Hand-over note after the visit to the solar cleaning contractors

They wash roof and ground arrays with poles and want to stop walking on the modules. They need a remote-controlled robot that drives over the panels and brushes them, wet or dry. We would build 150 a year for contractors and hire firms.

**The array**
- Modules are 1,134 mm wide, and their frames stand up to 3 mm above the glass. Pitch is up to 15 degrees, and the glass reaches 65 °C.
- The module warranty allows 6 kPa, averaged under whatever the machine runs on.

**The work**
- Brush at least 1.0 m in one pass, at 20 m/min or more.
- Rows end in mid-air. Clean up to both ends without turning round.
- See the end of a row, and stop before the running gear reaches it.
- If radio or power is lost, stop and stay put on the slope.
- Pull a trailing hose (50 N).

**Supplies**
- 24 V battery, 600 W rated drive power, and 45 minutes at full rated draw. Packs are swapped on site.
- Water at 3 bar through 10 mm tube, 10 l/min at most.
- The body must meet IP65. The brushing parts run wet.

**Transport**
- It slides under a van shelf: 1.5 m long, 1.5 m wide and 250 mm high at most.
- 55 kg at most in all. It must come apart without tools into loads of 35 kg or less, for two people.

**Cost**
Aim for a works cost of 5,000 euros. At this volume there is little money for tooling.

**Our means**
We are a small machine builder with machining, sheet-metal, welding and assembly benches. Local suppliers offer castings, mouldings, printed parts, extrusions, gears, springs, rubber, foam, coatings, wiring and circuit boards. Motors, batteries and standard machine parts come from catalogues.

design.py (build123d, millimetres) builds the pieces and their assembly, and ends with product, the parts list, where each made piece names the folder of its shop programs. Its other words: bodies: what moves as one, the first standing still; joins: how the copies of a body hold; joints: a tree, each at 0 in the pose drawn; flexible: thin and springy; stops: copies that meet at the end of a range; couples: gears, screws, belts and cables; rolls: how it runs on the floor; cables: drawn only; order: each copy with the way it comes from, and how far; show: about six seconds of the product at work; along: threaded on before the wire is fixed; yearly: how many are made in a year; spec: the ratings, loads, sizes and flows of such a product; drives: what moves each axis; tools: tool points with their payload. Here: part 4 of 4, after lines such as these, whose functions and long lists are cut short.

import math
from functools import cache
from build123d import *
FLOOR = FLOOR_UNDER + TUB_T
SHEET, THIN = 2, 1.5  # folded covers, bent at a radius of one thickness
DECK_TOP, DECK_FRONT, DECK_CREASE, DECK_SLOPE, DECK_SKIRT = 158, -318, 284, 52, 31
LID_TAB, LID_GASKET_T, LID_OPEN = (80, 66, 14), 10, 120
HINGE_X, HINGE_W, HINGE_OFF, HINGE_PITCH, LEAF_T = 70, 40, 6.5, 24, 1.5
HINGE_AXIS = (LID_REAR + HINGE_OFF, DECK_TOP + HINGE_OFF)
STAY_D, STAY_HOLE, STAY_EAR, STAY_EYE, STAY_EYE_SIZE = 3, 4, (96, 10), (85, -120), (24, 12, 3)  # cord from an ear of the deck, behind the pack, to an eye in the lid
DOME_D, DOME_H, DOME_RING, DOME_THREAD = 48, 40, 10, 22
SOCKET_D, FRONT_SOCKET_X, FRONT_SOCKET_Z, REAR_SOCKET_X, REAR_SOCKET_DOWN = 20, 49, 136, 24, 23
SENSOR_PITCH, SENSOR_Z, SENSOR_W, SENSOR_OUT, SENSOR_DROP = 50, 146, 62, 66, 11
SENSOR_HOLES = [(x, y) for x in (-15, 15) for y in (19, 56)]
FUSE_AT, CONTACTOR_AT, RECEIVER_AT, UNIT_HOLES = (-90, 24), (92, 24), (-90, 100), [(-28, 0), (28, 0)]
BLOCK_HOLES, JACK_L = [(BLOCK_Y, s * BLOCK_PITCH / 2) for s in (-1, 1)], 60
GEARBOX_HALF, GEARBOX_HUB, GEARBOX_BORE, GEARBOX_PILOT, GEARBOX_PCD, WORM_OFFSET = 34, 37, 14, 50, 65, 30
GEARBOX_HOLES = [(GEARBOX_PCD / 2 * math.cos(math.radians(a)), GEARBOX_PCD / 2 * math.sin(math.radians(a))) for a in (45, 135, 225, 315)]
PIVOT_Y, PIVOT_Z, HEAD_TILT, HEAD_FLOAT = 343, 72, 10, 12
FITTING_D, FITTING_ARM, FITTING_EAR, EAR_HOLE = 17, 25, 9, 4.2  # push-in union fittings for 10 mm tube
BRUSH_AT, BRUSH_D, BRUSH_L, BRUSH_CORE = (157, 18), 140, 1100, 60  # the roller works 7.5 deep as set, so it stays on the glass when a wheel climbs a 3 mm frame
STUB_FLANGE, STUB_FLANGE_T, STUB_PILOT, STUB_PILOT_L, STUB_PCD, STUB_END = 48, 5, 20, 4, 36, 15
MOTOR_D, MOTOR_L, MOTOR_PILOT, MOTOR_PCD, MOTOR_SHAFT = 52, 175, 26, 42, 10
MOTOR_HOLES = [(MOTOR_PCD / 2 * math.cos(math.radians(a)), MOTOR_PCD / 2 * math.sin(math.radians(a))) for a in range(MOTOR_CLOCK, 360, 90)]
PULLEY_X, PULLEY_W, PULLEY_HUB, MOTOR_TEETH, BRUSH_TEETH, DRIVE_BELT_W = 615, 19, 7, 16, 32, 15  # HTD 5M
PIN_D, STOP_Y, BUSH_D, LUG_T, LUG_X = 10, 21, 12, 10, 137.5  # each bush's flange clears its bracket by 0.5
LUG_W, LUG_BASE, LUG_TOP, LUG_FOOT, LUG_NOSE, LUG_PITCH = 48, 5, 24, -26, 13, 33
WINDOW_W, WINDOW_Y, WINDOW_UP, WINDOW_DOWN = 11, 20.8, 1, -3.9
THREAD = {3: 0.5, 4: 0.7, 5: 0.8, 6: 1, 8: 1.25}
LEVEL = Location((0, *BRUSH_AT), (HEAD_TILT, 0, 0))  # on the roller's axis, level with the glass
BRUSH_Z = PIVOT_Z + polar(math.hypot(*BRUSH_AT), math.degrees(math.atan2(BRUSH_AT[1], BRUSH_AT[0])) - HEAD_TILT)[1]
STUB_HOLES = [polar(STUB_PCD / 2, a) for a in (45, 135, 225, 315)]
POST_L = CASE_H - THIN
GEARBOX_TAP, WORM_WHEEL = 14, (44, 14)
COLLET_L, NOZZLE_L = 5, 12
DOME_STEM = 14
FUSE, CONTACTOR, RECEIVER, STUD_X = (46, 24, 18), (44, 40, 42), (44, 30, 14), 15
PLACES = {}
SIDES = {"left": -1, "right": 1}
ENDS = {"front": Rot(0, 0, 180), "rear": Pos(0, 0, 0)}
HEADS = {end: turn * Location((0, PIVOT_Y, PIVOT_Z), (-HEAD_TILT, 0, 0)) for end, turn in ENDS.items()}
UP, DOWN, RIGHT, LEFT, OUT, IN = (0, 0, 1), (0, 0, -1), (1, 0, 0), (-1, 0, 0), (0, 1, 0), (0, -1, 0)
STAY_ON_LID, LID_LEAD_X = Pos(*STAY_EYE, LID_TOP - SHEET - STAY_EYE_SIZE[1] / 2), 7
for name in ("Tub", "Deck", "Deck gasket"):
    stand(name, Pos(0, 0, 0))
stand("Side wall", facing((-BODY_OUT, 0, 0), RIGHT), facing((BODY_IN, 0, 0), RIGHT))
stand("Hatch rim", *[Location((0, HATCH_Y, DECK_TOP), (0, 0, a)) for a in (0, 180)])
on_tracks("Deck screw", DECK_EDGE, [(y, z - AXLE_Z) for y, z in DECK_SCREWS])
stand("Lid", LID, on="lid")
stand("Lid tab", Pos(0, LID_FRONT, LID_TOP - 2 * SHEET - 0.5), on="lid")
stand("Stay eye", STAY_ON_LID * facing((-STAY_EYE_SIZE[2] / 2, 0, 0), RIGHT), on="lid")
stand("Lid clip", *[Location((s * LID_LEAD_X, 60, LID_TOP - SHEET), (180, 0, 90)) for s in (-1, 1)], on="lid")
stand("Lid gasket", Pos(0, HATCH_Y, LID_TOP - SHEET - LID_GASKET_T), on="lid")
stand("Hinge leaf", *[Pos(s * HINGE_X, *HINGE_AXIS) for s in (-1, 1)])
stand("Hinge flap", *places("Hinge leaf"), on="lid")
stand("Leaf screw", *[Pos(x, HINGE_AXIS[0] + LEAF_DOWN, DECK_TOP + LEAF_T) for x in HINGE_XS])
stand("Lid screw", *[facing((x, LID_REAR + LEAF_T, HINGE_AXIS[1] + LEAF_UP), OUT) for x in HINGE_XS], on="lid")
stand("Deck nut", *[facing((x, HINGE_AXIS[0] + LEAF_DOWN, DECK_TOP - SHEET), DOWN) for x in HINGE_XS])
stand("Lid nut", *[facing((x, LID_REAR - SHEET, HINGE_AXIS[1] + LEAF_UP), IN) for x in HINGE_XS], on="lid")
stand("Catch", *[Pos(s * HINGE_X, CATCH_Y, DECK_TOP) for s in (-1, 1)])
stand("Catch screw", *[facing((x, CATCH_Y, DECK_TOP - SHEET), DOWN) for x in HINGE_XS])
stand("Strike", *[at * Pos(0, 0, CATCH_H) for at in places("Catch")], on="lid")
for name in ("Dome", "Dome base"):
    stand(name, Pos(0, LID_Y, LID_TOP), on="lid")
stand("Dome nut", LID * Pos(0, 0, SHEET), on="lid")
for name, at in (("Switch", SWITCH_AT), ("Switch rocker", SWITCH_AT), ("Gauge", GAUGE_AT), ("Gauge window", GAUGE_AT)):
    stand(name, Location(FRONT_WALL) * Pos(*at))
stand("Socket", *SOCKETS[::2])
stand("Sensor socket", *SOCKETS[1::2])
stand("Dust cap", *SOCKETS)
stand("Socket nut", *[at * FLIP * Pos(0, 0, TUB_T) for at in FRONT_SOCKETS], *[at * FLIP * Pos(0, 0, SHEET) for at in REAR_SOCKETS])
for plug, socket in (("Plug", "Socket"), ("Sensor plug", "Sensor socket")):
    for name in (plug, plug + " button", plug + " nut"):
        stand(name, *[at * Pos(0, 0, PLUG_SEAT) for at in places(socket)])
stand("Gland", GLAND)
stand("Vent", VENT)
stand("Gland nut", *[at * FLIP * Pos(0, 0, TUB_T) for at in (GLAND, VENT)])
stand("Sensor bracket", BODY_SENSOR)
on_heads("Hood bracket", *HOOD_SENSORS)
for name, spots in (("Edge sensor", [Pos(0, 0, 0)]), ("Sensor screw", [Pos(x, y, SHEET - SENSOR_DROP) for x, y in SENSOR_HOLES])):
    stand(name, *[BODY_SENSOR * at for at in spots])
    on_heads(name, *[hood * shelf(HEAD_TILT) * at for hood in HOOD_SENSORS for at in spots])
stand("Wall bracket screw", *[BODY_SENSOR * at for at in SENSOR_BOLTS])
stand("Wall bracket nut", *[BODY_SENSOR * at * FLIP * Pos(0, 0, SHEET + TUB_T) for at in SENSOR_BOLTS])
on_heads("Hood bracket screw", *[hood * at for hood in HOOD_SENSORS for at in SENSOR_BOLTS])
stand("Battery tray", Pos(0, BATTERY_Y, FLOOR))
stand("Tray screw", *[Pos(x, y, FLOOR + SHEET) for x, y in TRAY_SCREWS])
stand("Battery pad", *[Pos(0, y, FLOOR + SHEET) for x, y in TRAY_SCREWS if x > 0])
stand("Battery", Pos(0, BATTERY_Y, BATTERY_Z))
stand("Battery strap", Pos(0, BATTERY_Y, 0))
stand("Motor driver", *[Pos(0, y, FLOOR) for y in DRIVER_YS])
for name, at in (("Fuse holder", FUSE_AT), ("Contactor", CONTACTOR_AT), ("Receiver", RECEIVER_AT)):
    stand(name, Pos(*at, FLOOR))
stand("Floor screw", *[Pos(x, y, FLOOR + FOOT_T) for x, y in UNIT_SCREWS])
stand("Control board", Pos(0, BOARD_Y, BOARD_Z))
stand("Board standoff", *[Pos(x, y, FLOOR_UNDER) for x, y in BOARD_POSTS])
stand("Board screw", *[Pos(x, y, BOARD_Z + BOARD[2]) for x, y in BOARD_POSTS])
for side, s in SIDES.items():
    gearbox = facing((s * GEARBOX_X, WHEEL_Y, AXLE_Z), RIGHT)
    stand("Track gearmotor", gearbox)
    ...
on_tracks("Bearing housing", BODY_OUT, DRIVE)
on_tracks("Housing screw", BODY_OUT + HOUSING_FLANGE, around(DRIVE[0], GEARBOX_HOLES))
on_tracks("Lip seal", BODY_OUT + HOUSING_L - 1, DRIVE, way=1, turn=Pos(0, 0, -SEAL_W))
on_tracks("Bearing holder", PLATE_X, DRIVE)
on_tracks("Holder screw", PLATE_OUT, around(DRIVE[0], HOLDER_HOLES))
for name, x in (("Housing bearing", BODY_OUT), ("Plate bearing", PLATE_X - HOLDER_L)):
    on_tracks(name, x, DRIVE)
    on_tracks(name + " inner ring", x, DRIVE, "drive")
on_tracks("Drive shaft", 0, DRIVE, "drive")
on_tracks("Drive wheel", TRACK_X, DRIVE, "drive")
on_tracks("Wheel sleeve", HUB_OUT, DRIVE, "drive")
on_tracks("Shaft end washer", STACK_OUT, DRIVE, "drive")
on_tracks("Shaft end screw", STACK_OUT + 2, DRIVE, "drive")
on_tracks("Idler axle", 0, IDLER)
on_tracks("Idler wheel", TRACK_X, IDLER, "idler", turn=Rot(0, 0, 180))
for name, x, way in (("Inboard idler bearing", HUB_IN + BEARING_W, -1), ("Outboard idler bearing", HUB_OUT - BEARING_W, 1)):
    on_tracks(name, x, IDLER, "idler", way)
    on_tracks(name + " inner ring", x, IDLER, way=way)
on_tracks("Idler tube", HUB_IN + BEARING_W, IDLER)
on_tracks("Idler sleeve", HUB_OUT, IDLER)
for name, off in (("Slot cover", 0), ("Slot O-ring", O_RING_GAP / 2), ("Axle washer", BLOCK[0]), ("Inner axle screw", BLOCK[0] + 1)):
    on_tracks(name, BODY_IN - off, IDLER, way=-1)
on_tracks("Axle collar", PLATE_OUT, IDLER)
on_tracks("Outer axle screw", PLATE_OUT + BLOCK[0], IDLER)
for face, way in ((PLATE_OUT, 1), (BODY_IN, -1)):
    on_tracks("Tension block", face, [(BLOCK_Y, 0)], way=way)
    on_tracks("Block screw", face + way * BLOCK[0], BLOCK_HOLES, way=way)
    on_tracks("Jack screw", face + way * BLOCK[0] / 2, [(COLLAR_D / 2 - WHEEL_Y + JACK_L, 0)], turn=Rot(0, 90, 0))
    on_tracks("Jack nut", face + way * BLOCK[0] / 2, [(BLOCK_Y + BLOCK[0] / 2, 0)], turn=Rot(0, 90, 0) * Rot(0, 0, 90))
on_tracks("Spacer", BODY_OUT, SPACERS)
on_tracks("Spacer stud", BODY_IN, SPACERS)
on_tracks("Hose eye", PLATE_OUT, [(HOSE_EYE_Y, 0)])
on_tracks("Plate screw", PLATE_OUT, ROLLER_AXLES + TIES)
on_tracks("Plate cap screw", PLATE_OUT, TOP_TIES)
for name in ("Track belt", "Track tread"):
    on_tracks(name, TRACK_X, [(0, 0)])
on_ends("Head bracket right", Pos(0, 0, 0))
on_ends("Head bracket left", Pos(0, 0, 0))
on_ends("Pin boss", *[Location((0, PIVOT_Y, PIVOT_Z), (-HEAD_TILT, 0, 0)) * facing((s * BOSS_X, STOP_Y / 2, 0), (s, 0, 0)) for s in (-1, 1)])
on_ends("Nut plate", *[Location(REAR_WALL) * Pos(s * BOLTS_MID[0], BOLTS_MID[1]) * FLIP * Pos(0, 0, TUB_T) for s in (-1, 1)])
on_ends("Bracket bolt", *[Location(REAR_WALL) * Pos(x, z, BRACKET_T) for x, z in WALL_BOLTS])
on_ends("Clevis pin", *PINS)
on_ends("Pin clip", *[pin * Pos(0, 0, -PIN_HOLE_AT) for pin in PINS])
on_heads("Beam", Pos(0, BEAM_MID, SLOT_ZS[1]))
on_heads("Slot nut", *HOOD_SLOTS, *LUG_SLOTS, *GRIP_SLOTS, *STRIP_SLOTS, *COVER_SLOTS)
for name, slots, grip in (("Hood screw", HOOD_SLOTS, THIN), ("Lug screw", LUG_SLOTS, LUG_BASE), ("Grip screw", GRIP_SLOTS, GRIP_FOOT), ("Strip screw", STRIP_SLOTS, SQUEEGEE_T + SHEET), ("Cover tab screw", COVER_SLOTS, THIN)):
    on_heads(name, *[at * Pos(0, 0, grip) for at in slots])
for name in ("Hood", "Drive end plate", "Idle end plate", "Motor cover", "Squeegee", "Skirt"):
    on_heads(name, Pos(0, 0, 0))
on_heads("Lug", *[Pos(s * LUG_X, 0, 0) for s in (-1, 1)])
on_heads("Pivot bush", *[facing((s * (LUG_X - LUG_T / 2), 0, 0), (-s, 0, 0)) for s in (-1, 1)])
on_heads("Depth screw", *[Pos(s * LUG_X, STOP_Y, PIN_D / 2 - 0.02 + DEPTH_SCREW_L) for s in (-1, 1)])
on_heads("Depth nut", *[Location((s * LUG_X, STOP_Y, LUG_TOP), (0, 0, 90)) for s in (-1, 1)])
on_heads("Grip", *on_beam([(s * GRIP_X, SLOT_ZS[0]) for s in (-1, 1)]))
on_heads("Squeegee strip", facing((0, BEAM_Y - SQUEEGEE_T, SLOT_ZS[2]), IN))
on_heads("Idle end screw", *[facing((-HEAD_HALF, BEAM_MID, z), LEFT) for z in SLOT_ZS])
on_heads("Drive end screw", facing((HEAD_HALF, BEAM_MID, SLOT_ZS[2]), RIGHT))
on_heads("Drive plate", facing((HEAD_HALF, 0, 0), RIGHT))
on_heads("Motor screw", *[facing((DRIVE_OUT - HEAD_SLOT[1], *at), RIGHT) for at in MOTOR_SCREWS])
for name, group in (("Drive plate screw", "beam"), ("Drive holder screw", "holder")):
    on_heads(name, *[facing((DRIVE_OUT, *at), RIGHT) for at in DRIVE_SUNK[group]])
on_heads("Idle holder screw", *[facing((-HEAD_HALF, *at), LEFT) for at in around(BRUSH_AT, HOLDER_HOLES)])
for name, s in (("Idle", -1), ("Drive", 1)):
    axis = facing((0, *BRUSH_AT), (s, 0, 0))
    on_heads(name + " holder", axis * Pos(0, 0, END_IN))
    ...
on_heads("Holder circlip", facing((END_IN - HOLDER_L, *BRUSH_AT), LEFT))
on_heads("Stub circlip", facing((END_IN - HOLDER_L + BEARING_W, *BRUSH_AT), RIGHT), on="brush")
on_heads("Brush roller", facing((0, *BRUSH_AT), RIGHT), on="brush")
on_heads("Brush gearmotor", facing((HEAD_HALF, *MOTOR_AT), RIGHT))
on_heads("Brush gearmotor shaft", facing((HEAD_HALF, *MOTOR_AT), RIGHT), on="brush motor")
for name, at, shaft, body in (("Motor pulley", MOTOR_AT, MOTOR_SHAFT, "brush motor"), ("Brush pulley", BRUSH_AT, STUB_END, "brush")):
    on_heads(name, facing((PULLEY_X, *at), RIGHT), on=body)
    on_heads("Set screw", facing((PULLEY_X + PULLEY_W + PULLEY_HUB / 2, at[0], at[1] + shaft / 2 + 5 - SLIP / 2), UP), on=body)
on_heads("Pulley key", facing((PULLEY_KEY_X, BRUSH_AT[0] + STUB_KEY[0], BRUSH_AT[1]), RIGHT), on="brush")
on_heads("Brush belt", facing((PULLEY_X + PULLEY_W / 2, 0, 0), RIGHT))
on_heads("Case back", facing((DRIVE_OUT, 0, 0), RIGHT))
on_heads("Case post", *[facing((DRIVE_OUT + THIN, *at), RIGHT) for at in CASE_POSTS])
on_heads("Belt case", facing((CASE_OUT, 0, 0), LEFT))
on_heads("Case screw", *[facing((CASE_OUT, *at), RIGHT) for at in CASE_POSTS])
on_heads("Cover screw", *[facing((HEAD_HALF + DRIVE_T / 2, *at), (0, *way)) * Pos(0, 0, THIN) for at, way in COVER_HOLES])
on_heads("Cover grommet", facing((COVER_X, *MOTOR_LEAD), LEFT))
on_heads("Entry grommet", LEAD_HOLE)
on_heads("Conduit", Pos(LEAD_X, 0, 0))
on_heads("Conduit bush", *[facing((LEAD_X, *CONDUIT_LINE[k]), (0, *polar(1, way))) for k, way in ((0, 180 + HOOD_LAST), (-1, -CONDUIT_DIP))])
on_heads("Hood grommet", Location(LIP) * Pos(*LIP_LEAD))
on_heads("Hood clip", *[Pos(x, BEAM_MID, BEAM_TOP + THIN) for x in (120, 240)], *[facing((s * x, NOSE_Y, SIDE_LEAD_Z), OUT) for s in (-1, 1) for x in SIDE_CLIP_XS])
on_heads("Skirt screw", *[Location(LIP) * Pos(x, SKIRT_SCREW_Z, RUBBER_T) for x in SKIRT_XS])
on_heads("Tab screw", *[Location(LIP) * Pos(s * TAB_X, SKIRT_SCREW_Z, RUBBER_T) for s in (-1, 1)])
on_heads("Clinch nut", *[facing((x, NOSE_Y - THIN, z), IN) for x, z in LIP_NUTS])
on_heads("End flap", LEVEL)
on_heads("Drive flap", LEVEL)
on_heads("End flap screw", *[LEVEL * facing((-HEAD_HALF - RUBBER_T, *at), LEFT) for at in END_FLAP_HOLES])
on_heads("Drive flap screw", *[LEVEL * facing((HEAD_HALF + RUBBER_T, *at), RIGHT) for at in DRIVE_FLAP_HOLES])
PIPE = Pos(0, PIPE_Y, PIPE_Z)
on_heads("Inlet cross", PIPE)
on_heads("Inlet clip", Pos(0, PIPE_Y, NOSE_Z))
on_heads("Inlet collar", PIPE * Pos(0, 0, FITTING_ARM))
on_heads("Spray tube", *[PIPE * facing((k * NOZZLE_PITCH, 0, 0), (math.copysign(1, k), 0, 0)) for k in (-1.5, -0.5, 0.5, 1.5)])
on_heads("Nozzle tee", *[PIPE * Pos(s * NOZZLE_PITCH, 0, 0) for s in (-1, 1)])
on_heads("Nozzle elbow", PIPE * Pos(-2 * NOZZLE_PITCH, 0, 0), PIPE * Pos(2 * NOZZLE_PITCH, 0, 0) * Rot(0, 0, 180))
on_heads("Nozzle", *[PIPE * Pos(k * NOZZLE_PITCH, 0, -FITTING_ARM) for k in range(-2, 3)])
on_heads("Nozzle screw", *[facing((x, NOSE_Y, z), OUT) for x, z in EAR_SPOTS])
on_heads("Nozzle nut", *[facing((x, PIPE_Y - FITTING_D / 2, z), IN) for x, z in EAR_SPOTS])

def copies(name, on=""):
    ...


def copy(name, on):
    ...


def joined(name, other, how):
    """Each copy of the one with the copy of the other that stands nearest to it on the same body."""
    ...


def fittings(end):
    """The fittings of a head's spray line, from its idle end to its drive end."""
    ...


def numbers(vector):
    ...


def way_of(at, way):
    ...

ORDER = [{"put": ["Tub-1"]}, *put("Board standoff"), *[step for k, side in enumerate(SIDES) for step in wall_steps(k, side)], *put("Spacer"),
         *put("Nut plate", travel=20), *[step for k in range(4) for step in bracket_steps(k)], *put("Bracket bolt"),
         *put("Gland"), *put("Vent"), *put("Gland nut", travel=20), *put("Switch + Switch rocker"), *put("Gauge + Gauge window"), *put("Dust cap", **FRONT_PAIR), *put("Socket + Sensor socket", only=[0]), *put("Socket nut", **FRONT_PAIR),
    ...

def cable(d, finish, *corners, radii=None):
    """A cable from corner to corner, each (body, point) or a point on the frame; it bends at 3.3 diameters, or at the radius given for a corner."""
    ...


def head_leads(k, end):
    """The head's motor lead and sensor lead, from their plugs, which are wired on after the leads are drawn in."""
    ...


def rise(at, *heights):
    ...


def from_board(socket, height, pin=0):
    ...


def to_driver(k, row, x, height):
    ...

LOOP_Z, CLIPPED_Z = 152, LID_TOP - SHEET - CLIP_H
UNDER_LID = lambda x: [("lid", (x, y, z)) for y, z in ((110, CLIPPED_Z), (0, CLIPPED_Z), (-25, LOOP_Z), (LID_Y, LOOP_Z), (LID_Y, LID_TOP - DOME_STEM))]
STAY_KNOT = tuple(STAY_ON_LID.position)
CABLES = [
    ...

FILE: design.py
    cable(3, "red", *from_board("stop", 72), *rise((RECEIVER_AT[0] + 12, RECEIVER_AT[1] - 9), 72, FLOOR + RECEIVER[2])),
    cable(3, "grey", *from_board("tracks", 84), *to_driver(1, -1, -16, 84)),
    cable(3, "grey", *from_board("brushes", 84), *to_driver(0, -1, 8, 84)),
    cable(3, "grey", *from_board("contactor", 92), *rise((CONTACTOR_AT[0], CONTACTOR_AT[1] + 12), 92, FLOOR + CONTACTOR[2])),
    cable(3, "grey", *from_board("dome", LOOP_Z), (46, 30, LOOP_Z), (24, 30, LOOP_Z), (24, 114, LOOP_Z), *UNDER_LID(LID_LEAD_X)),
    cable(2, "black", *rise((RECEIVER_AT[0] + 12, RECEIVER_AT[1] + 9), FLOOR + RECEIVER[2], 62), (-58, 109, 62), (-58, 109, LOOP_Z), (-58, 50, LOOP_Z), (-24, 50, LOOP_Z), (-24, 114, LOOP_Z), *UNDER_LID(-LID_LEAD_X)),
    *[lead for k, end in enumerate(ENDS) for lead in head_leads(k, end)],
    # The lid's stay: low-stretch polyethylene cord, 377 between its knots
    cable(STAY_D, "white", *rise(STAY_EAR, DECK_TOP - SHEET - 1, 167), (70, STAY_EAR[1], 165), (70, -194, 150), (40, -194, 150), ("lid", (40, *STAY_KNOT[1:])), ("lid", (STAY_KNOT[0] + 4, *STAY_KNOT[1:]))),
]


def made(folder, material, finish, **more):
    return {"folder": folder, "material": material, "finish": finish, **more}


def bought(name, material, finish, grams, *threads):
    return {"bought": name, "material": material, "finish": finish, "grams": grams, **({"threads": list(threads)} if threads else {})}


def standard(name, finish="stainless steel"):
    return {"bought": name, "finish": finish}


def thread(d, start, way, length, male=False, pitch=None):
    return {"male": male, "d": d, "pitch": pitch or THREAD[d], "from": numbers(start), "to": numbers(Vector(*start) + Vector(*way) * length)}


def hinge(name, on, at, **more):
    return {"name": name, "type": "hinge", "on": on, "moves": name, "at": numbers(at.position), "axis": [1, 0, 0], **more}


SHEET_ALLOY, BAR_ALLOY, STAINLESS, ACETAL, EPDM = "aluminium 5052-H32", "aluminium 6061-T6", "stainless steel 304", "acetal (POM)", "rubber EPDM"
BLACK, YELLOW, BRIGHT, PALE = "#1b1c1f paint", "#f5a800 paint", "aluminium", "#d2d3cc anodised aluminium"
BLACK_PLASTIC, YELLOW_PLASTIC, PALE_PLASTIC, BLACK_RUBBER = "black plastic", "#ecd021 plastic", "#d2d3cc plastic", "#121316 rubber"
TRACK_MOTOR = "brushless geared motor 24 V 150 W 3000 rpm, worm 50:1, hollow shaft 14, spring-applied brake and Hall sensors"
BRUSH_MOTOR = "brushless geared motor 52 mm, 24 V 150 W 3000 rpm, 4:1, Hall sensors, IP65"
TRACK_BELT = "timing belt T10-1420 x 95, polyurethane with guide rib and vulcanised diamond tread of 35 Shore A"
PLUG, DOME, HINGE, INLET = "push-pull cable plug, size 20, 3 pins of 20 A and 5 signal pins, key A, IP67", "dome lamp with aerial, LED 24 V 1 W, M22 x 1", "torque hinge 40 mm, 1 N m, with stop", "push-in union cross for 10 mm tube"
SENSOR_PLUG = "push-pull cable plug, size 20, 4 signal pins, key B, IP67"
SWITCH, GAUGE = "rocker switch 22 x 28, 24 V 20 A, IP65", "battery gauge 24 V, panel cut-out 54 x 25, IP65"

# Screws are A2 stainless, set with medium thread locker. Where they pass through the body, and under each bearing housing and head
# bracket, the joint is bedded in sealant, which is no piece here
# All bearings are stainless, with a black seal on each side. Sockets, switch, gauge, gland, vent and dome come with their gaskets
product = {
    "name": "Twin-track solar panel cleaning robot",
    "yearly": 150,
    "pieces": {
        "Tub": made("tub", SHEET_ALLOY, BLACK),
        "Side wall": made("side_wall", SHEET_ALLOY, BLACK),
        "Deck": made("deck", SHEET_ALLOY, BLACK),
        "Deck gasket": made("deck_gasket", "foam", "black foam"),
        "Hatch rim": made("hatch_rim", SHEET_ALLOY, BLACK),
        "Deck screw": standard("ISO7380 M4x8"),
        "Lid": made("lid", SHEET_ALLOY, YELLOW),
        "Lid tab": made("lid_tab", SHEET_ALLOY, YELLOW),
        "Stay eye": made("stay_eye", SHEET_ALLOY, YELLOW),
        "Lid gasket": made("lid_gasket", "foam", "black foam"),
        "Lid clip": bought("self-adhesive cable clip, up to 7 mm", "PA6", BLACK_PLASTIC, 0.5),
        "Hood clip": bought("self-adhesive cable clip, up to 7 mm", "PA6", BLACK_PLASTIC, 0.5),
        "Deck nut": standard("CLINCH M3"),
        "Lid nut": standard("CLINCH M3"),
        "Hinge leaf": bought(HINGE, "zinc", BLACK, 14),
        "Hinge flap": bought(HINGE, "zinc", BLACK, 10),
        "Leaf screw": standard("ISO7380 M3x5", "blackened steel"),
        "Lid screw": standard("ISO7380 M3x5", "blackened steel"),
        "Catch": bought("magnetic catch 40 mm, 15 N", "PA6", "grey plastic", 16, *[thread(3, (s * HINGE_PITCH / 2, 0, 0), UP, 8) for s in (-1, 1)]),
        "Catch screw": standard("ISO7380 M3x8"),
        "Strike": bought("strike plate 36 x 11", "stainless steel 430", "stainless steel", 3),
        "Dome base": bought(DOME, "PC", "chrome", 30, thread(DOME_THREAD, (0, 0, 0), DOWN, DOME_STEM, True, 1)),
        "Dome": bought(DOME, "PC", "white plastic", 12),
        "Dome nut": bought("panel nut M22 x 1", "PA6", BLACK_PLASTIC, 2, thread(DOME_THREAD, (0, 0, 0), UP, 4, pitch=1)),
        "Switch": bought(SWITCH, "PA6", BLACK_PLASTIC, 14),
        "Switch rocker": bought(SWITCH, "PC", "#8c1218 plastic", 2),
        "Gauge": bought(GAUGE, "ABS", BLACK_PLASTIC, 22),
        "Gauge window": bought(GAUGE, "PC", "#56625f plastic", 1),
        "Socket": bought("push-pull panel socket, size 20, 3 pins of 20 A and 5 signal pins, key A, IP67", "zinc", "chrome", 28, thread(SOCKET_D, (0, 0, 0), DOWN, 16, True, 1)),
        "Sensor socket": bought("push-pull panel socket, size 20, 4 signal pins, key B, IP67", "zinc", "chrome", 28, thread(SOCKET_D, (0, 0, 0), DOWN, 16, True, 1)),
        "Socket nut": bought("panel nut M20 x 1", "brass C360", "nickel", 4, thread(SOCKET_D, (0, 0, 0), UP, 3, pitch=1)),
        "Dust cap": bought("tethered dust cap, size 20", "silicone", "#c9ad3c rubber", 4),
        "Plug": bought(PLUG, "PBT-GF30", YELLOW_PLASTIC, 24),
        "Plug button": bought(PLUG, "zinc", "chrome", 3),
        "Plug nut": bought(PLUG, "PA6", BLACK_PLASTIC, 6),
        "Sensor plug": bought(SENSOR_PLUG, "PBT-GF30", YELLOW_PLASTIC, 24),
        "Sensor plug button": bought(SENSOR_PLUG, "zinc", "chrome", 3),
        "Sensor plug nut": bought(SENSOR_PLUG, "PA6", BLACK_PLASTIC, 6),
        "Gland": standard("GLAND M12", BLACK_PLASTIC),
        "Vent": bought("membrane vent plug M12 x 1.5", "PA6", BLACK_PLASTIC, 2, thread(12, (0, 0, 0), DOWN, 10, True, 1.5)),
        "Gland nut": bought("gland lock nut M12 x 1.5", "PA6", BLACK_PLASTIC, 1, thread(12, (0, 0, 0), UP, 4, pitch=1.5)),
        "Sensor bracket": made("sensor_bracket", SHEET_ALLOY, BLACK),
        "Hood bracket": made("hood_bracket", SHEET_ALLOY, BLACK),
        "Edge sensor": bought("ultrasonic distance sensor 5 V, 300 kHz, 10 degree beam, 30 to 300 mm, RS-485, IP67", "ABS", BLACK_PLASTIC, 45, *[thread(3, (x, y, -SENSOR_DROP), DOWN, 8) for x, y in SENSOR_HOLES]),
        "Sensor screw": standard("ISO7380 M3x8"),
        "Hood bracket screw": standard("ISO7380 M4x6"),
        "Wall bracket screw": standard("ISO7380 M4x10"),
        "Wall bracket nut": standard("ISO4032 M4"),
        "Battery tray": made("battery_tray", SHEET_ALLOY, BRIGHT),
        "Tray screw": standard("ISO7380 M3x5"),
        "Battery pad": made("battery_pad", "foam", "black foam"),
        "Battery": bought("lithium-ion battery pack 24 V 30 Ah with carrying handle, protection board, thermistor and XT90 plug", "ABS", "#24508f plastic", 4900),
        "Battery strap": bought("hook-and-loop strap 25 mm", "fabric", "black fabric", 20),
        "Motor driver": bought("two-channel brushless motor driver 24 V, 2 x 20 A, with brake outputs and current sensing", BAR_ALLOY, "#30343a paint", 320),
        "Fuse holder": bought("two-way fuse holder with a 40 A and a 3 A fuse", "PA6", BLACK_PLASTIC, 40),
        "Contactor": bought("DC contactor 24 V 80 A, coil 3 W", "PA6", BLACK_PLASTIC, 140),
        "Receiver": bought("radio receiver 2.4 GHz, 5 V, with fail-safe stop relay", "ABS", "grey plastic", 20),
        "Floor screw": standard("ISO7380 M3x6"),
        "Control board": made("control_board", "FR4", "green"),
        "Board standoff": standard("STANDOFF M3x12"),
        "Board screw": standard("ISO7380 M3x8"),
        "Track gearmotor": bought(TRACK_MOTOR, "aluminium A380", "#8d9298 paint", 2600, *[thread(6, (x, y, s * GEARBOX_HALF), (0, 0, -s), GEARBOX_TAP) for s in (-1, 1) for x, y in GEARBOX_HOLES]),
        "Track gearmotor output": bought(TRACK_MOTOR, "steel C45", "steel", 190),
        "Bearing housing": made("bearing_housing", BAR_ALLOY, BRIGHT),
        "Housing screw": standard("ISO4762 M6x25"),
        "Housing bearing": standard("BEARING 6003", "blackened steel"),
        "Housing bearing inner ring": standard("BEARING 6003"),
        "Lip seal": bought("rotary shaft seal 22 x 35 x 7 with dust lip", "rubber NBR", BLACK_RUBBER, 5),
        "Drive shaft": made("drive_shaft", "stainless steel 17-4 PH", "stainless steel"),
        "Gearbox key": bought("parallel key DIN 6885 A 5 x 5 x 40", "stainless steel 316", "stainless steel", 8),
        "Wheel key": bought("parallel key DIN 6885 A 5 x 5 x 56", "stainless steel 316", "stainless steel", 11),
        "Pulley key": bought("parallel key DIN 6885 A 5 x 5 x 20", "stainless steel 316", "stainless steel", 4),
        "Drive wheel": made("drive_wheel", BAR_ALLOY, PALE),
        "Wheel sleeve": made("wheel_sleeve", BAR_ALLOY, BRIGHT),
        "Shaft end washer": bought("washer DIN 440 M6", STAINLESS, "stainless steel", 5),
        "Shaft end screw": standard("ISO7380 M6x12"),
        "Bearing holder": made("bearing_holder", BAR_ALLOY, BRIGHT),
        "Holder screw": standard("ISO7380 M5x16"),
        "Plate bearing": standard("BEARING 6003", "blackened steel"),
        "Plate bearing inner ring": standard("BEARING 6003"),
        "Idler axle": made("idler_axle", STAINLESS, "stainless steel"),
        "Idler wheel": made("idler_wheel", BAR_ALLOY, PALE),
        "Inboard idler bearing": standard("BEARING 6003", "blackened steel"),
        "Inboard idler bearing inner ring": standard("BEARING 6003"),
        "Outboard idler bearing": standard("BEARING 6003", "blackened steel"),
        "Outboard idler bearing inner ring": standard("BEARING 6003"),
        "Idler tube": made("idler_tube", BAR_ALLOY, BRIGHT),
        "Idler sleeve": made("idler_sleeve", BAR_ALLOY, BRIGHT),
        "Slot cover": made("slot_cover", BAR_ALLOY, BRIGHT),
        "Slot O-ring": standard("ORING 42x2", BLACK_RUBBER),
        "Axle washer": bought("bonded sealing washer M8", STAINLESS, "stainless steel", 1),
        "Inner axle screw": standard("ISO4762 M8x35"),
        "Axle collar": made("axle_collar", BAR_ALLOY, BRIGHT),
        "Outer axle screw": standard("ISO4762 M8x35"),
        "Tension block": made("tension_block", BAR_ALLOY, BRIGHT),
        "Block screw": standard("ISO4762 M4x20"),
        "Jack screw": bought("socket cap screw M6 x 60, threaded to the head", STAINLESS, "stainless steel", 15, thread(6, (0, 0, 0), DOWN, JACK_L, True)),
        "Jack nut": standard("ISO4032 M6"),
        "Spacer": made("spacer", BAR_ALLOY, "#26272a anodised aluminium"),
        "Spacer stud": standard("STUD M6x16"),
        "Support roller": made("support_roller", ACETAL, PALE_PLASTIC),
        "Side plate": made("side_plate", BAR_ALLOY, BRIGHT),
        "Hose eye": made("hose_eye", BAR_ALLOY, BRIGHT),
        "Plate screw": standard("ISO7380 M6x16"),
        "Plate cap screw": standard("ISO4762 M6x16"),
        "Track belt": bought(TRACK_BELT, "TPU", "#d9dad2 plastic", 680),
        "Track tread": bought(TRACK_BELT, "rubber NR", "#202125 rubber", 560),
        "Head bracket right": made("head_bracket_right", SHEET_ALLOY, BRIGHT),
        "Head bracket left": made("head_bracket_left", SHEET_ALLOY, BRIGHT),
        "Pin boss": made("pin_boss", SHEET_ALLOY, BRIGHT),
        "Nut plate": made("nut_plate", BAR_ALLOY, BRIGHT),
        "Bracket bolt": standard("ISO7380 M6x16"),
        "Clevis pin": bought("clevis pin ISO 2341 B 10 x 32", STAINLESS, "stainless steel", 27),
        "Pin clip": {**bought("R-clip 2 x 33 for a 10 mm pin", "stainless spring steel 301", "stainless steel", 2), "flexible": True},
        "Lug": made("lug", BAR_ALLOY, BRIGHT, threads=[thread(5, (0, STOP_Y, LUG_TOP), DOWN, LUG_TOP - WINDOW_UP - WINDOW_W / 2)]),
        "Lug screw": standard("ISO7380 M5x10"),
        "Pivot bush": bought("flanged polymer bush 10 x 12 x 10", ACETAL, "grey plastic", 1),
        "Depth screw": standard("ISO4762 M5x25"),
        "Depth nut": standard("ISO4032 M5"),
        "Beam": made("beam", "aluminium 6063-T6", BRIGHT),
        "Slot nut": bought("roll-in slot nut M5 with spring ball, for slot 6", STAINLESS, "stainless steel", 3, thread(5, (0, 0, -0.4), DOWN, 5)),
        "Grip": bought("bridge handle, 120 mm centres", "PA6-GF30", YELLOW_PLASTIC, 45),
        "Grip screw": standard("ISO4762 M5x12"),
        "Squeegee": made("squeegee", "silicone", "#9a9ea0 rubber"),
        "Squeegee strip": made("squeegee_strip", SHEET_ALLOY, BLACK),
        "Strip screw": standard("ISO7380 M5x10"),
        "Idle end plate": made("idle_end_plate", SHEET_ALLOY, BLACK),
        "Idle end screw": standard("ISO7380 M5x16"),
        "Idle holder": made("bearing_holder", BAR_ALLOY, BRIGHT),
        "Idle holder screw": standard("ISO7380 M5x16"),
        "Idle end bearing": standard("BEARING 6003", "blackened steel"),
        "Idle end bearing inner ring": standard("BEARING 6003"),
        "Drive end plate": made("drive_end_plate", SHEET_ALLOY, BLACK),
        "Drive end screw": standard("ISO7380 M5x16"),
        "Drive holder": made("drive_holder", BAR_ALLOY, BRIGHT),
        "Drive holder screw": standard("ISO10642 M5x25"),
        "Drive end bearing": standard("BEARING 6003", "blackened steel"),
        "Drive end bearing inner ring": standard("BEARING 6003"),
        "Holder circlip": {**bought("circlip DIN 472 35 x 1.5", "stainless spring steel 301", "stainless steel", 3.5), "flexible": True},
        "Stub circlip": {**bought("circlip DIN 471 17 x 1", "stainless spring steel 301", "stainless steel", 0.8), "flexible": True},
        "Drive plate": made("drive_plate", BAR_ALLOY, BRIGHT),
        "Drive plate screw": standard("ISO10642 M5x25"),
        "Brush roller": bought(f"nylon roller brush {BRUSH_D} x {BRUSH_L} on an aluminium tube", "PA6", BLACK_PLASTIC, 2300, *[thread(5, (x, y, s * BRUSH_L / 2), (0, 0, -s), 14) for s in (-1, 1) for x, y in STUB_HOLES]),
        "Idle stub": made("idle_stub", STAINLESS, "stainless steel"),
        "Drive stub": made("drive_stub", STAINLESS, "stainless steel"),
        "Stub screw": standard("ISO4017 M5x16"),
        "Brush gearmotor": bought(BRUSH_MOTOR, "steel C45", "aluminium", 1400, *[thread(5, (x, y, 0), DOWN, 12) for x, y in MOTOR_HOLES]),
        "Brush gearmotor shaft": bought(BRUSH_MOTOR, "stainless steel 420", "stainless steel", 40),
        "Motor screw": standard("ISO7380 M5x16"),
        "Motor pulley": bought("timing pulley HTD 16-5M-15, bore 10 with keyway", BAR_ALLOY, BRIGHT, 22, thread(4, (0, MOTOR_SHAFT / 2, PULLEY_W + PULLEY_HUB / 2), OUT, 5)),
        "Brush pulley": bought("timing pulley HTD 32-5M-15, bore 15 with keyway", BAR_ALLOY, BRIGHT, 92, thread(4, (0, STUB_END / 2, PULLEY_W + PULLEY_HUB / 2), OUT, 5)),
        "Set screw": standard("ISO4026 M4x5"),
        "Brush belt": bought("timing belt HTD 420-5M-15", "rubber CR", BLACK_RUBBER, 24),
        "Case back": made("case_back", SHEET_ALLOY, BLACK),
        "Case post": bought("hexagon spacer M4 x 32, male and female", STAINLESS, "stainless steel", 10, thread(4, (0, 0, 0), DOWN, 8, True), thread(4, (0, 0, POST_L), DOWN, 9)),
        "Belt case": made("belt_case", SHEET_ALLOY, BLACK),
        "Case screw": standard("ISO7380 M4x8", "blackened steel"),
        "Motor cover": made("motor_cover", SHEET_ALLOY, BLACK),
        "Cover screw": standard("ISO7380 M4x8"),
        "Cover tab screw": standard("ISO7380 M5x6"),
        "Cover grommet": bought("rubber grommet for a 10 mm hole", EPDM, BLACK_RUBBER, 0.5),
        "Hood grommet": bought("rubber grommet for a 10 mm hole", EPDM, BLACK_RUBBER, 0.5),
        "Entry grommet": bought("rubber grommet for a 16 mm hole", EPDM, BLACK_RUBBER, 1),
        "Hood": made("hood", SHEET_ALLOY, BLACK),
        "Conduit": made("conduit", "aluminium 3003-H14", BLACK),
        "Conduit bush": bought("push-in cable bush for a 6 mm hole", "PA6", BLACK_PLASTIC, 0.1),
        "Hood screw": standard("ISO7380 M5x6"),
        "Clinch nut": standard("CLINCH M4"),
        "Skirt": made("skirt", EPDM, BLACK_RUBBER),
        "Skirt screw": standard("ISO7380 M4x8"),
        "Tab screw": standard("ISO7380 M4x8"),
        "End flap": made("end_flap", EPDM, BLACK_RUBBER),
        "End flap screw": standard("ISO7380 M4x6"),
        "Drive flap": made("drive_flap", EPDM, BLACK_RUBBER),
        "Drive flap screw": standard("ISO7380 M4x6"),
        "Inlet cross": bought(INLET, "PBT-GF30", BLACK_PLASTIC, 24),
        "Inlet clip": bought("snap-grip hose clip 16 to 18 mm", "PA6", BLACK_PLASTIC, 1),
        "Inlet collar": bought(INLET, ACETAL, "#2f62d8 plastic", 1),
        "Spray tube": made("spray_tube", "TPU", "#2f62d8 plastic"),
        "Nozzle tee": bought("push-in union tee for 10 mm tube", "PBT-GF30", BLACK_PLASTIC, 20),
        "Nozzle elbow": bought("push-in union elbow for 10 mm tube", "PBT-GF30", BLACK_PLASTIC, 14),
        "Nozzle": bought("flat fan nozzle with 10 mm plug-in stem, 110 degrees, 0.8 l/min at 3 bar", "brass C360", "brass", 14),
        "Nozzle screw": standard("ISO7380 M4x25"),
        "Nozzle nut": standard("ISO4032 M4"),
    },
    "bodies": {body: [f"{name}-{k + 1}" for name, spots in PLACES.items() for k, (on, _) in enumerate(spots) if on == body]
               for body in dict.fromkeys(on for spots in PLACES.values() for on, _ in spots)},

    "joins": [
        # TIG with 5356 filler; tub, walls and rim are welded tight
        *joined("Side wall", "Tub", "weld"), *joined("Hatch rim", "Deck", "weld"), ["Hatch rim-1", "Hatch rim-2", "weld"], *joined("Lid tab", "Lid", "weld"), *joined("Stay eye", "Lid", "weld"), *joined("Hose eye", "Side plate", "weld"),
        *[[f"Pin boss-{k + 1}", f"Head bracket {('left', 'right')[k % 2]}-{k // 2 + 1}", "weld"] for k in range(4)], *joined("Conduit", "Hood", "weld"),
        *joined("Strike", "Lid", "glue"),  # two-part epoxy
        # Self-adhesive
        *joined("Deck gasket", "Deck", "glue"), *joined("Lid gasket", "Lid", "glue"), *joined("Battery pad", "Battery tray", "glue"),
        *joined("Lid clip", "Lid", "glue"), *joined("Hood clip", "Hood", "glue"),
        *joined("Spacer stud", "Side wall", "press"), *joined("Board standoff", "Tub", "press"), *joined("Deck nut", "Deck", "press"), *joined("Lid nut", "Lid", "press"), *joined("Clinch nut", "Hood", "press"),
        *joined("Pivot bush", "Lug", "press"), *joined("Conduit bush", "Conduit", "press"), *joined("Lip seal", "Bearing housing", "press"),
        # Each pressed ring also has a shoulder behind it
        *joined("Housing bearing", "Bearing housing", "press"), *joined("Plate bearing", "Bearing holder", "press"), *joined("Housing bearing inner ring", "Drive shaft", "press"),
        *joined("Inboard idler bearing", "Idler wheel", "press"), *joined("Outboard idler bearing", "Idler wheel", "press"),
        *joined("Idle end bearing", "Idle holder", "press"), *joined("Drive end bearing", "Drive holder", "press"), *joined("Drive end bearing inner ring", "Drive stub", "press"),
        *joined("Switch", "Tub", "snap"), *joined("Gauge", "Tub", "snap"), *joined("Hood grommet", "Hood", "snap"), *joined("Entry grommet", "Hood", "snap"), *joined("Cover grommet", "Motor cover", "snap"),
        *joined("Pin clip", "Clevis pin", "snap"), *joined("Holder circlip", "Drive holder", "snap"), *joined("Stub circlip", "Drive stub", "snap"), *joined("Inlet clip", "Inlet cross", "clamp"),
        *joined("Plug", "Socket", "snap"), *joined("Sensor plug", "Sensor socket", "snap"),  # a latch that its button frees
        *joined("Gauge window", "Gauge", "glue"), *joined("Dome", "Dome base", "glue"), *joined("Inlet collar", "Inlet cross", "press"), *joined("Plug button", "Plug", "press"), *joined("Sensor plug button", "Sensor plug", "press"),  # parts of one bought unit
        *joined("Battery strap", "Battery tray", "tie"), *joined("Battery strap", "Battery", "tie"),  # led through the tray's slots and closed on itself
        # Tubes and nozzles are pushed into toothed collets with O-rings
        *[[nozzle, fitting, "press"] for end in ENDS for nozzle, fitting in zip(copies("Nozzle", end), fittings(end))],
        *[[tube, fitting, "press"] for end in ENDS for k, tube in enumerate(copies("Spray tube", end)) for fitting in fittings(end)[k:k + 2]],
    ],
    "joints": [
        *[hinge(body, "frame", at) for name in ("Drive wheel", "Idler wheel", "Support roller") for body, at in PLACES[name]],
        # Each head lies on its depth screws by its weight. Backed off, they let it 4 degrees lower, where bristles and rubber bend on the glass
        *[hinge(end + " head", "frame", head, axis=way_of(head, RIGHT), range=[0, HEAD_FLOAT], holds_by="load") for end, head in HEADS.items()],
        *[hinge(body, body.split()[0] + " head", at) for name in ("Brush roller", "Motor pulley") for body, at in PLACES[name]],
        hinge("lid", "frame", Pos(0, *HINGE_AXIS), axis=[-1, 0, 0], range=[0, LID_OPEN], holds_by=["Hinge flap-1", "Hinge leaf-1"]),
    ],
    "stops": [
        *[{"joint": end + " head", "at": at, "between": [copy(piece, end), f"Clevis pin-{4 * k + 2}"]} for k, end in enumerate(ENDS) for at, piece in ((0, "Depth screw"), (HEAD_FLOAT, "Lug"))],
        # The stay comes taut just before the hinges' stops, and takes a push on the open lid
        {"joint": "lid", "at": 0, "between": ["Strike-1", "Catch-1"]}, {"joint": "lid", "at": LID_OPEN, "between": ["Hinge flap-1", "Hinge leaf-1"]},
    ],
    "couples": [
        *[{"follows": side + " idler", "drive": side + " drive", "between": [copy("Idler wheel", side), copy("Drive wheel", side)], "belt": f"Track belt-{k + 1}"} for k, side in enumerate(SIDES)],
        *[{"follows": f"{side} roller {n}", "drive": side + " drive", "between": [f"Support roller-{3 * k + n}", copy("Drive wheel", side)], "belt": f"Track belt-{k + 1}"} for k, side in enumerate(SIDES) for n in (1, 2, 3)],
        *[{"follows": end + " brush motor", "drive": end + " brush", "between": [copy("Motor pulley", end), copy("Brush pulley", end)], "belt": copy("Brush belt", end)} for end in ENDS],
    ],
    "drives": [
        *[{"joint": side + " drive", "by": [f"Track gearmotor-{k + 1}", f"Track gearmotor output-{k + 1}"], "rated": 14, "peak": 28, "speed": 360, "brake": True} for k, side in enumerate(SIDES)],
        # 0.48 N m x 4 x 2 x 0.86 at 375 rpm
        *[{"joint": end + " brush", "by": [copy("Brush gearmotor", end), copy("Brush gearmotor shaft", end)], "rated": 3.3, "peak": 6.6, "speed": 2250} for end in ENDS],
    ],
    # The wheels roll on the belts, and only the treads touch the glass
    "rolls": {"along": [0, -1, 0], "wheels": [[f"{side} {wheel}", copy(wheel.title() + " wheel", side)] for side in SIDES for wheel in ("drive", "idler")]},
    "tools": [{"on": copy("Beam", end), "at": numbers((head * LEVEL * Pos(0, 0, -BRUSH_Z)).position), "payload_kg": 0} for end, head in HEADS.items()],
    "cables": CABLES,
    "order": ORDER,  # "wound": an endless belt is laid round its wheels
    "show": [
        {"move": {"roll": 600, "front brush": 2700, "rear brush": -2700}, "seconds": 2, "steady": True},
        {"move": {"roll": 800, "front brush": 4050, "rear brush": -4050, "front head": 9}, "seconds": 0.7, "steady": True},
        {"move": {"roll": 1000, "front brush": 5400, "rear brush": -5400, "front head": 0, "rear head": 9}, "seconds": 0.7, "steady": True},
        {"move": {"roll": 0, "front brush": 10080, "rear brush": -10080, "rear head": 0}, "seconds": 2.2, "steady": True},
        {"move": {"lid": LID_OPEN}, "seconds": 0.8}, {"move": {"lid": 0}, "seconds": 0.8},
    ],
    "spec": {"grams": 45000,
             "volts": 24, "watts": 600, "ip": 65,  # of the body; the heads run wet
             "flows": [{"of": "water", "bar": 3, "in": numbers((head * PIPE * Pos(0, 0, FITTING_ARM - 8)).position), "out": numbers((nozzle * Pos(0, 0, 2.2 - NOZZLE_L)).position), "bore": 1}
                       for end, head in HEADS.items() for body, nozzle in PLACES["Nozzle"] if body.startswith(end)]},
}
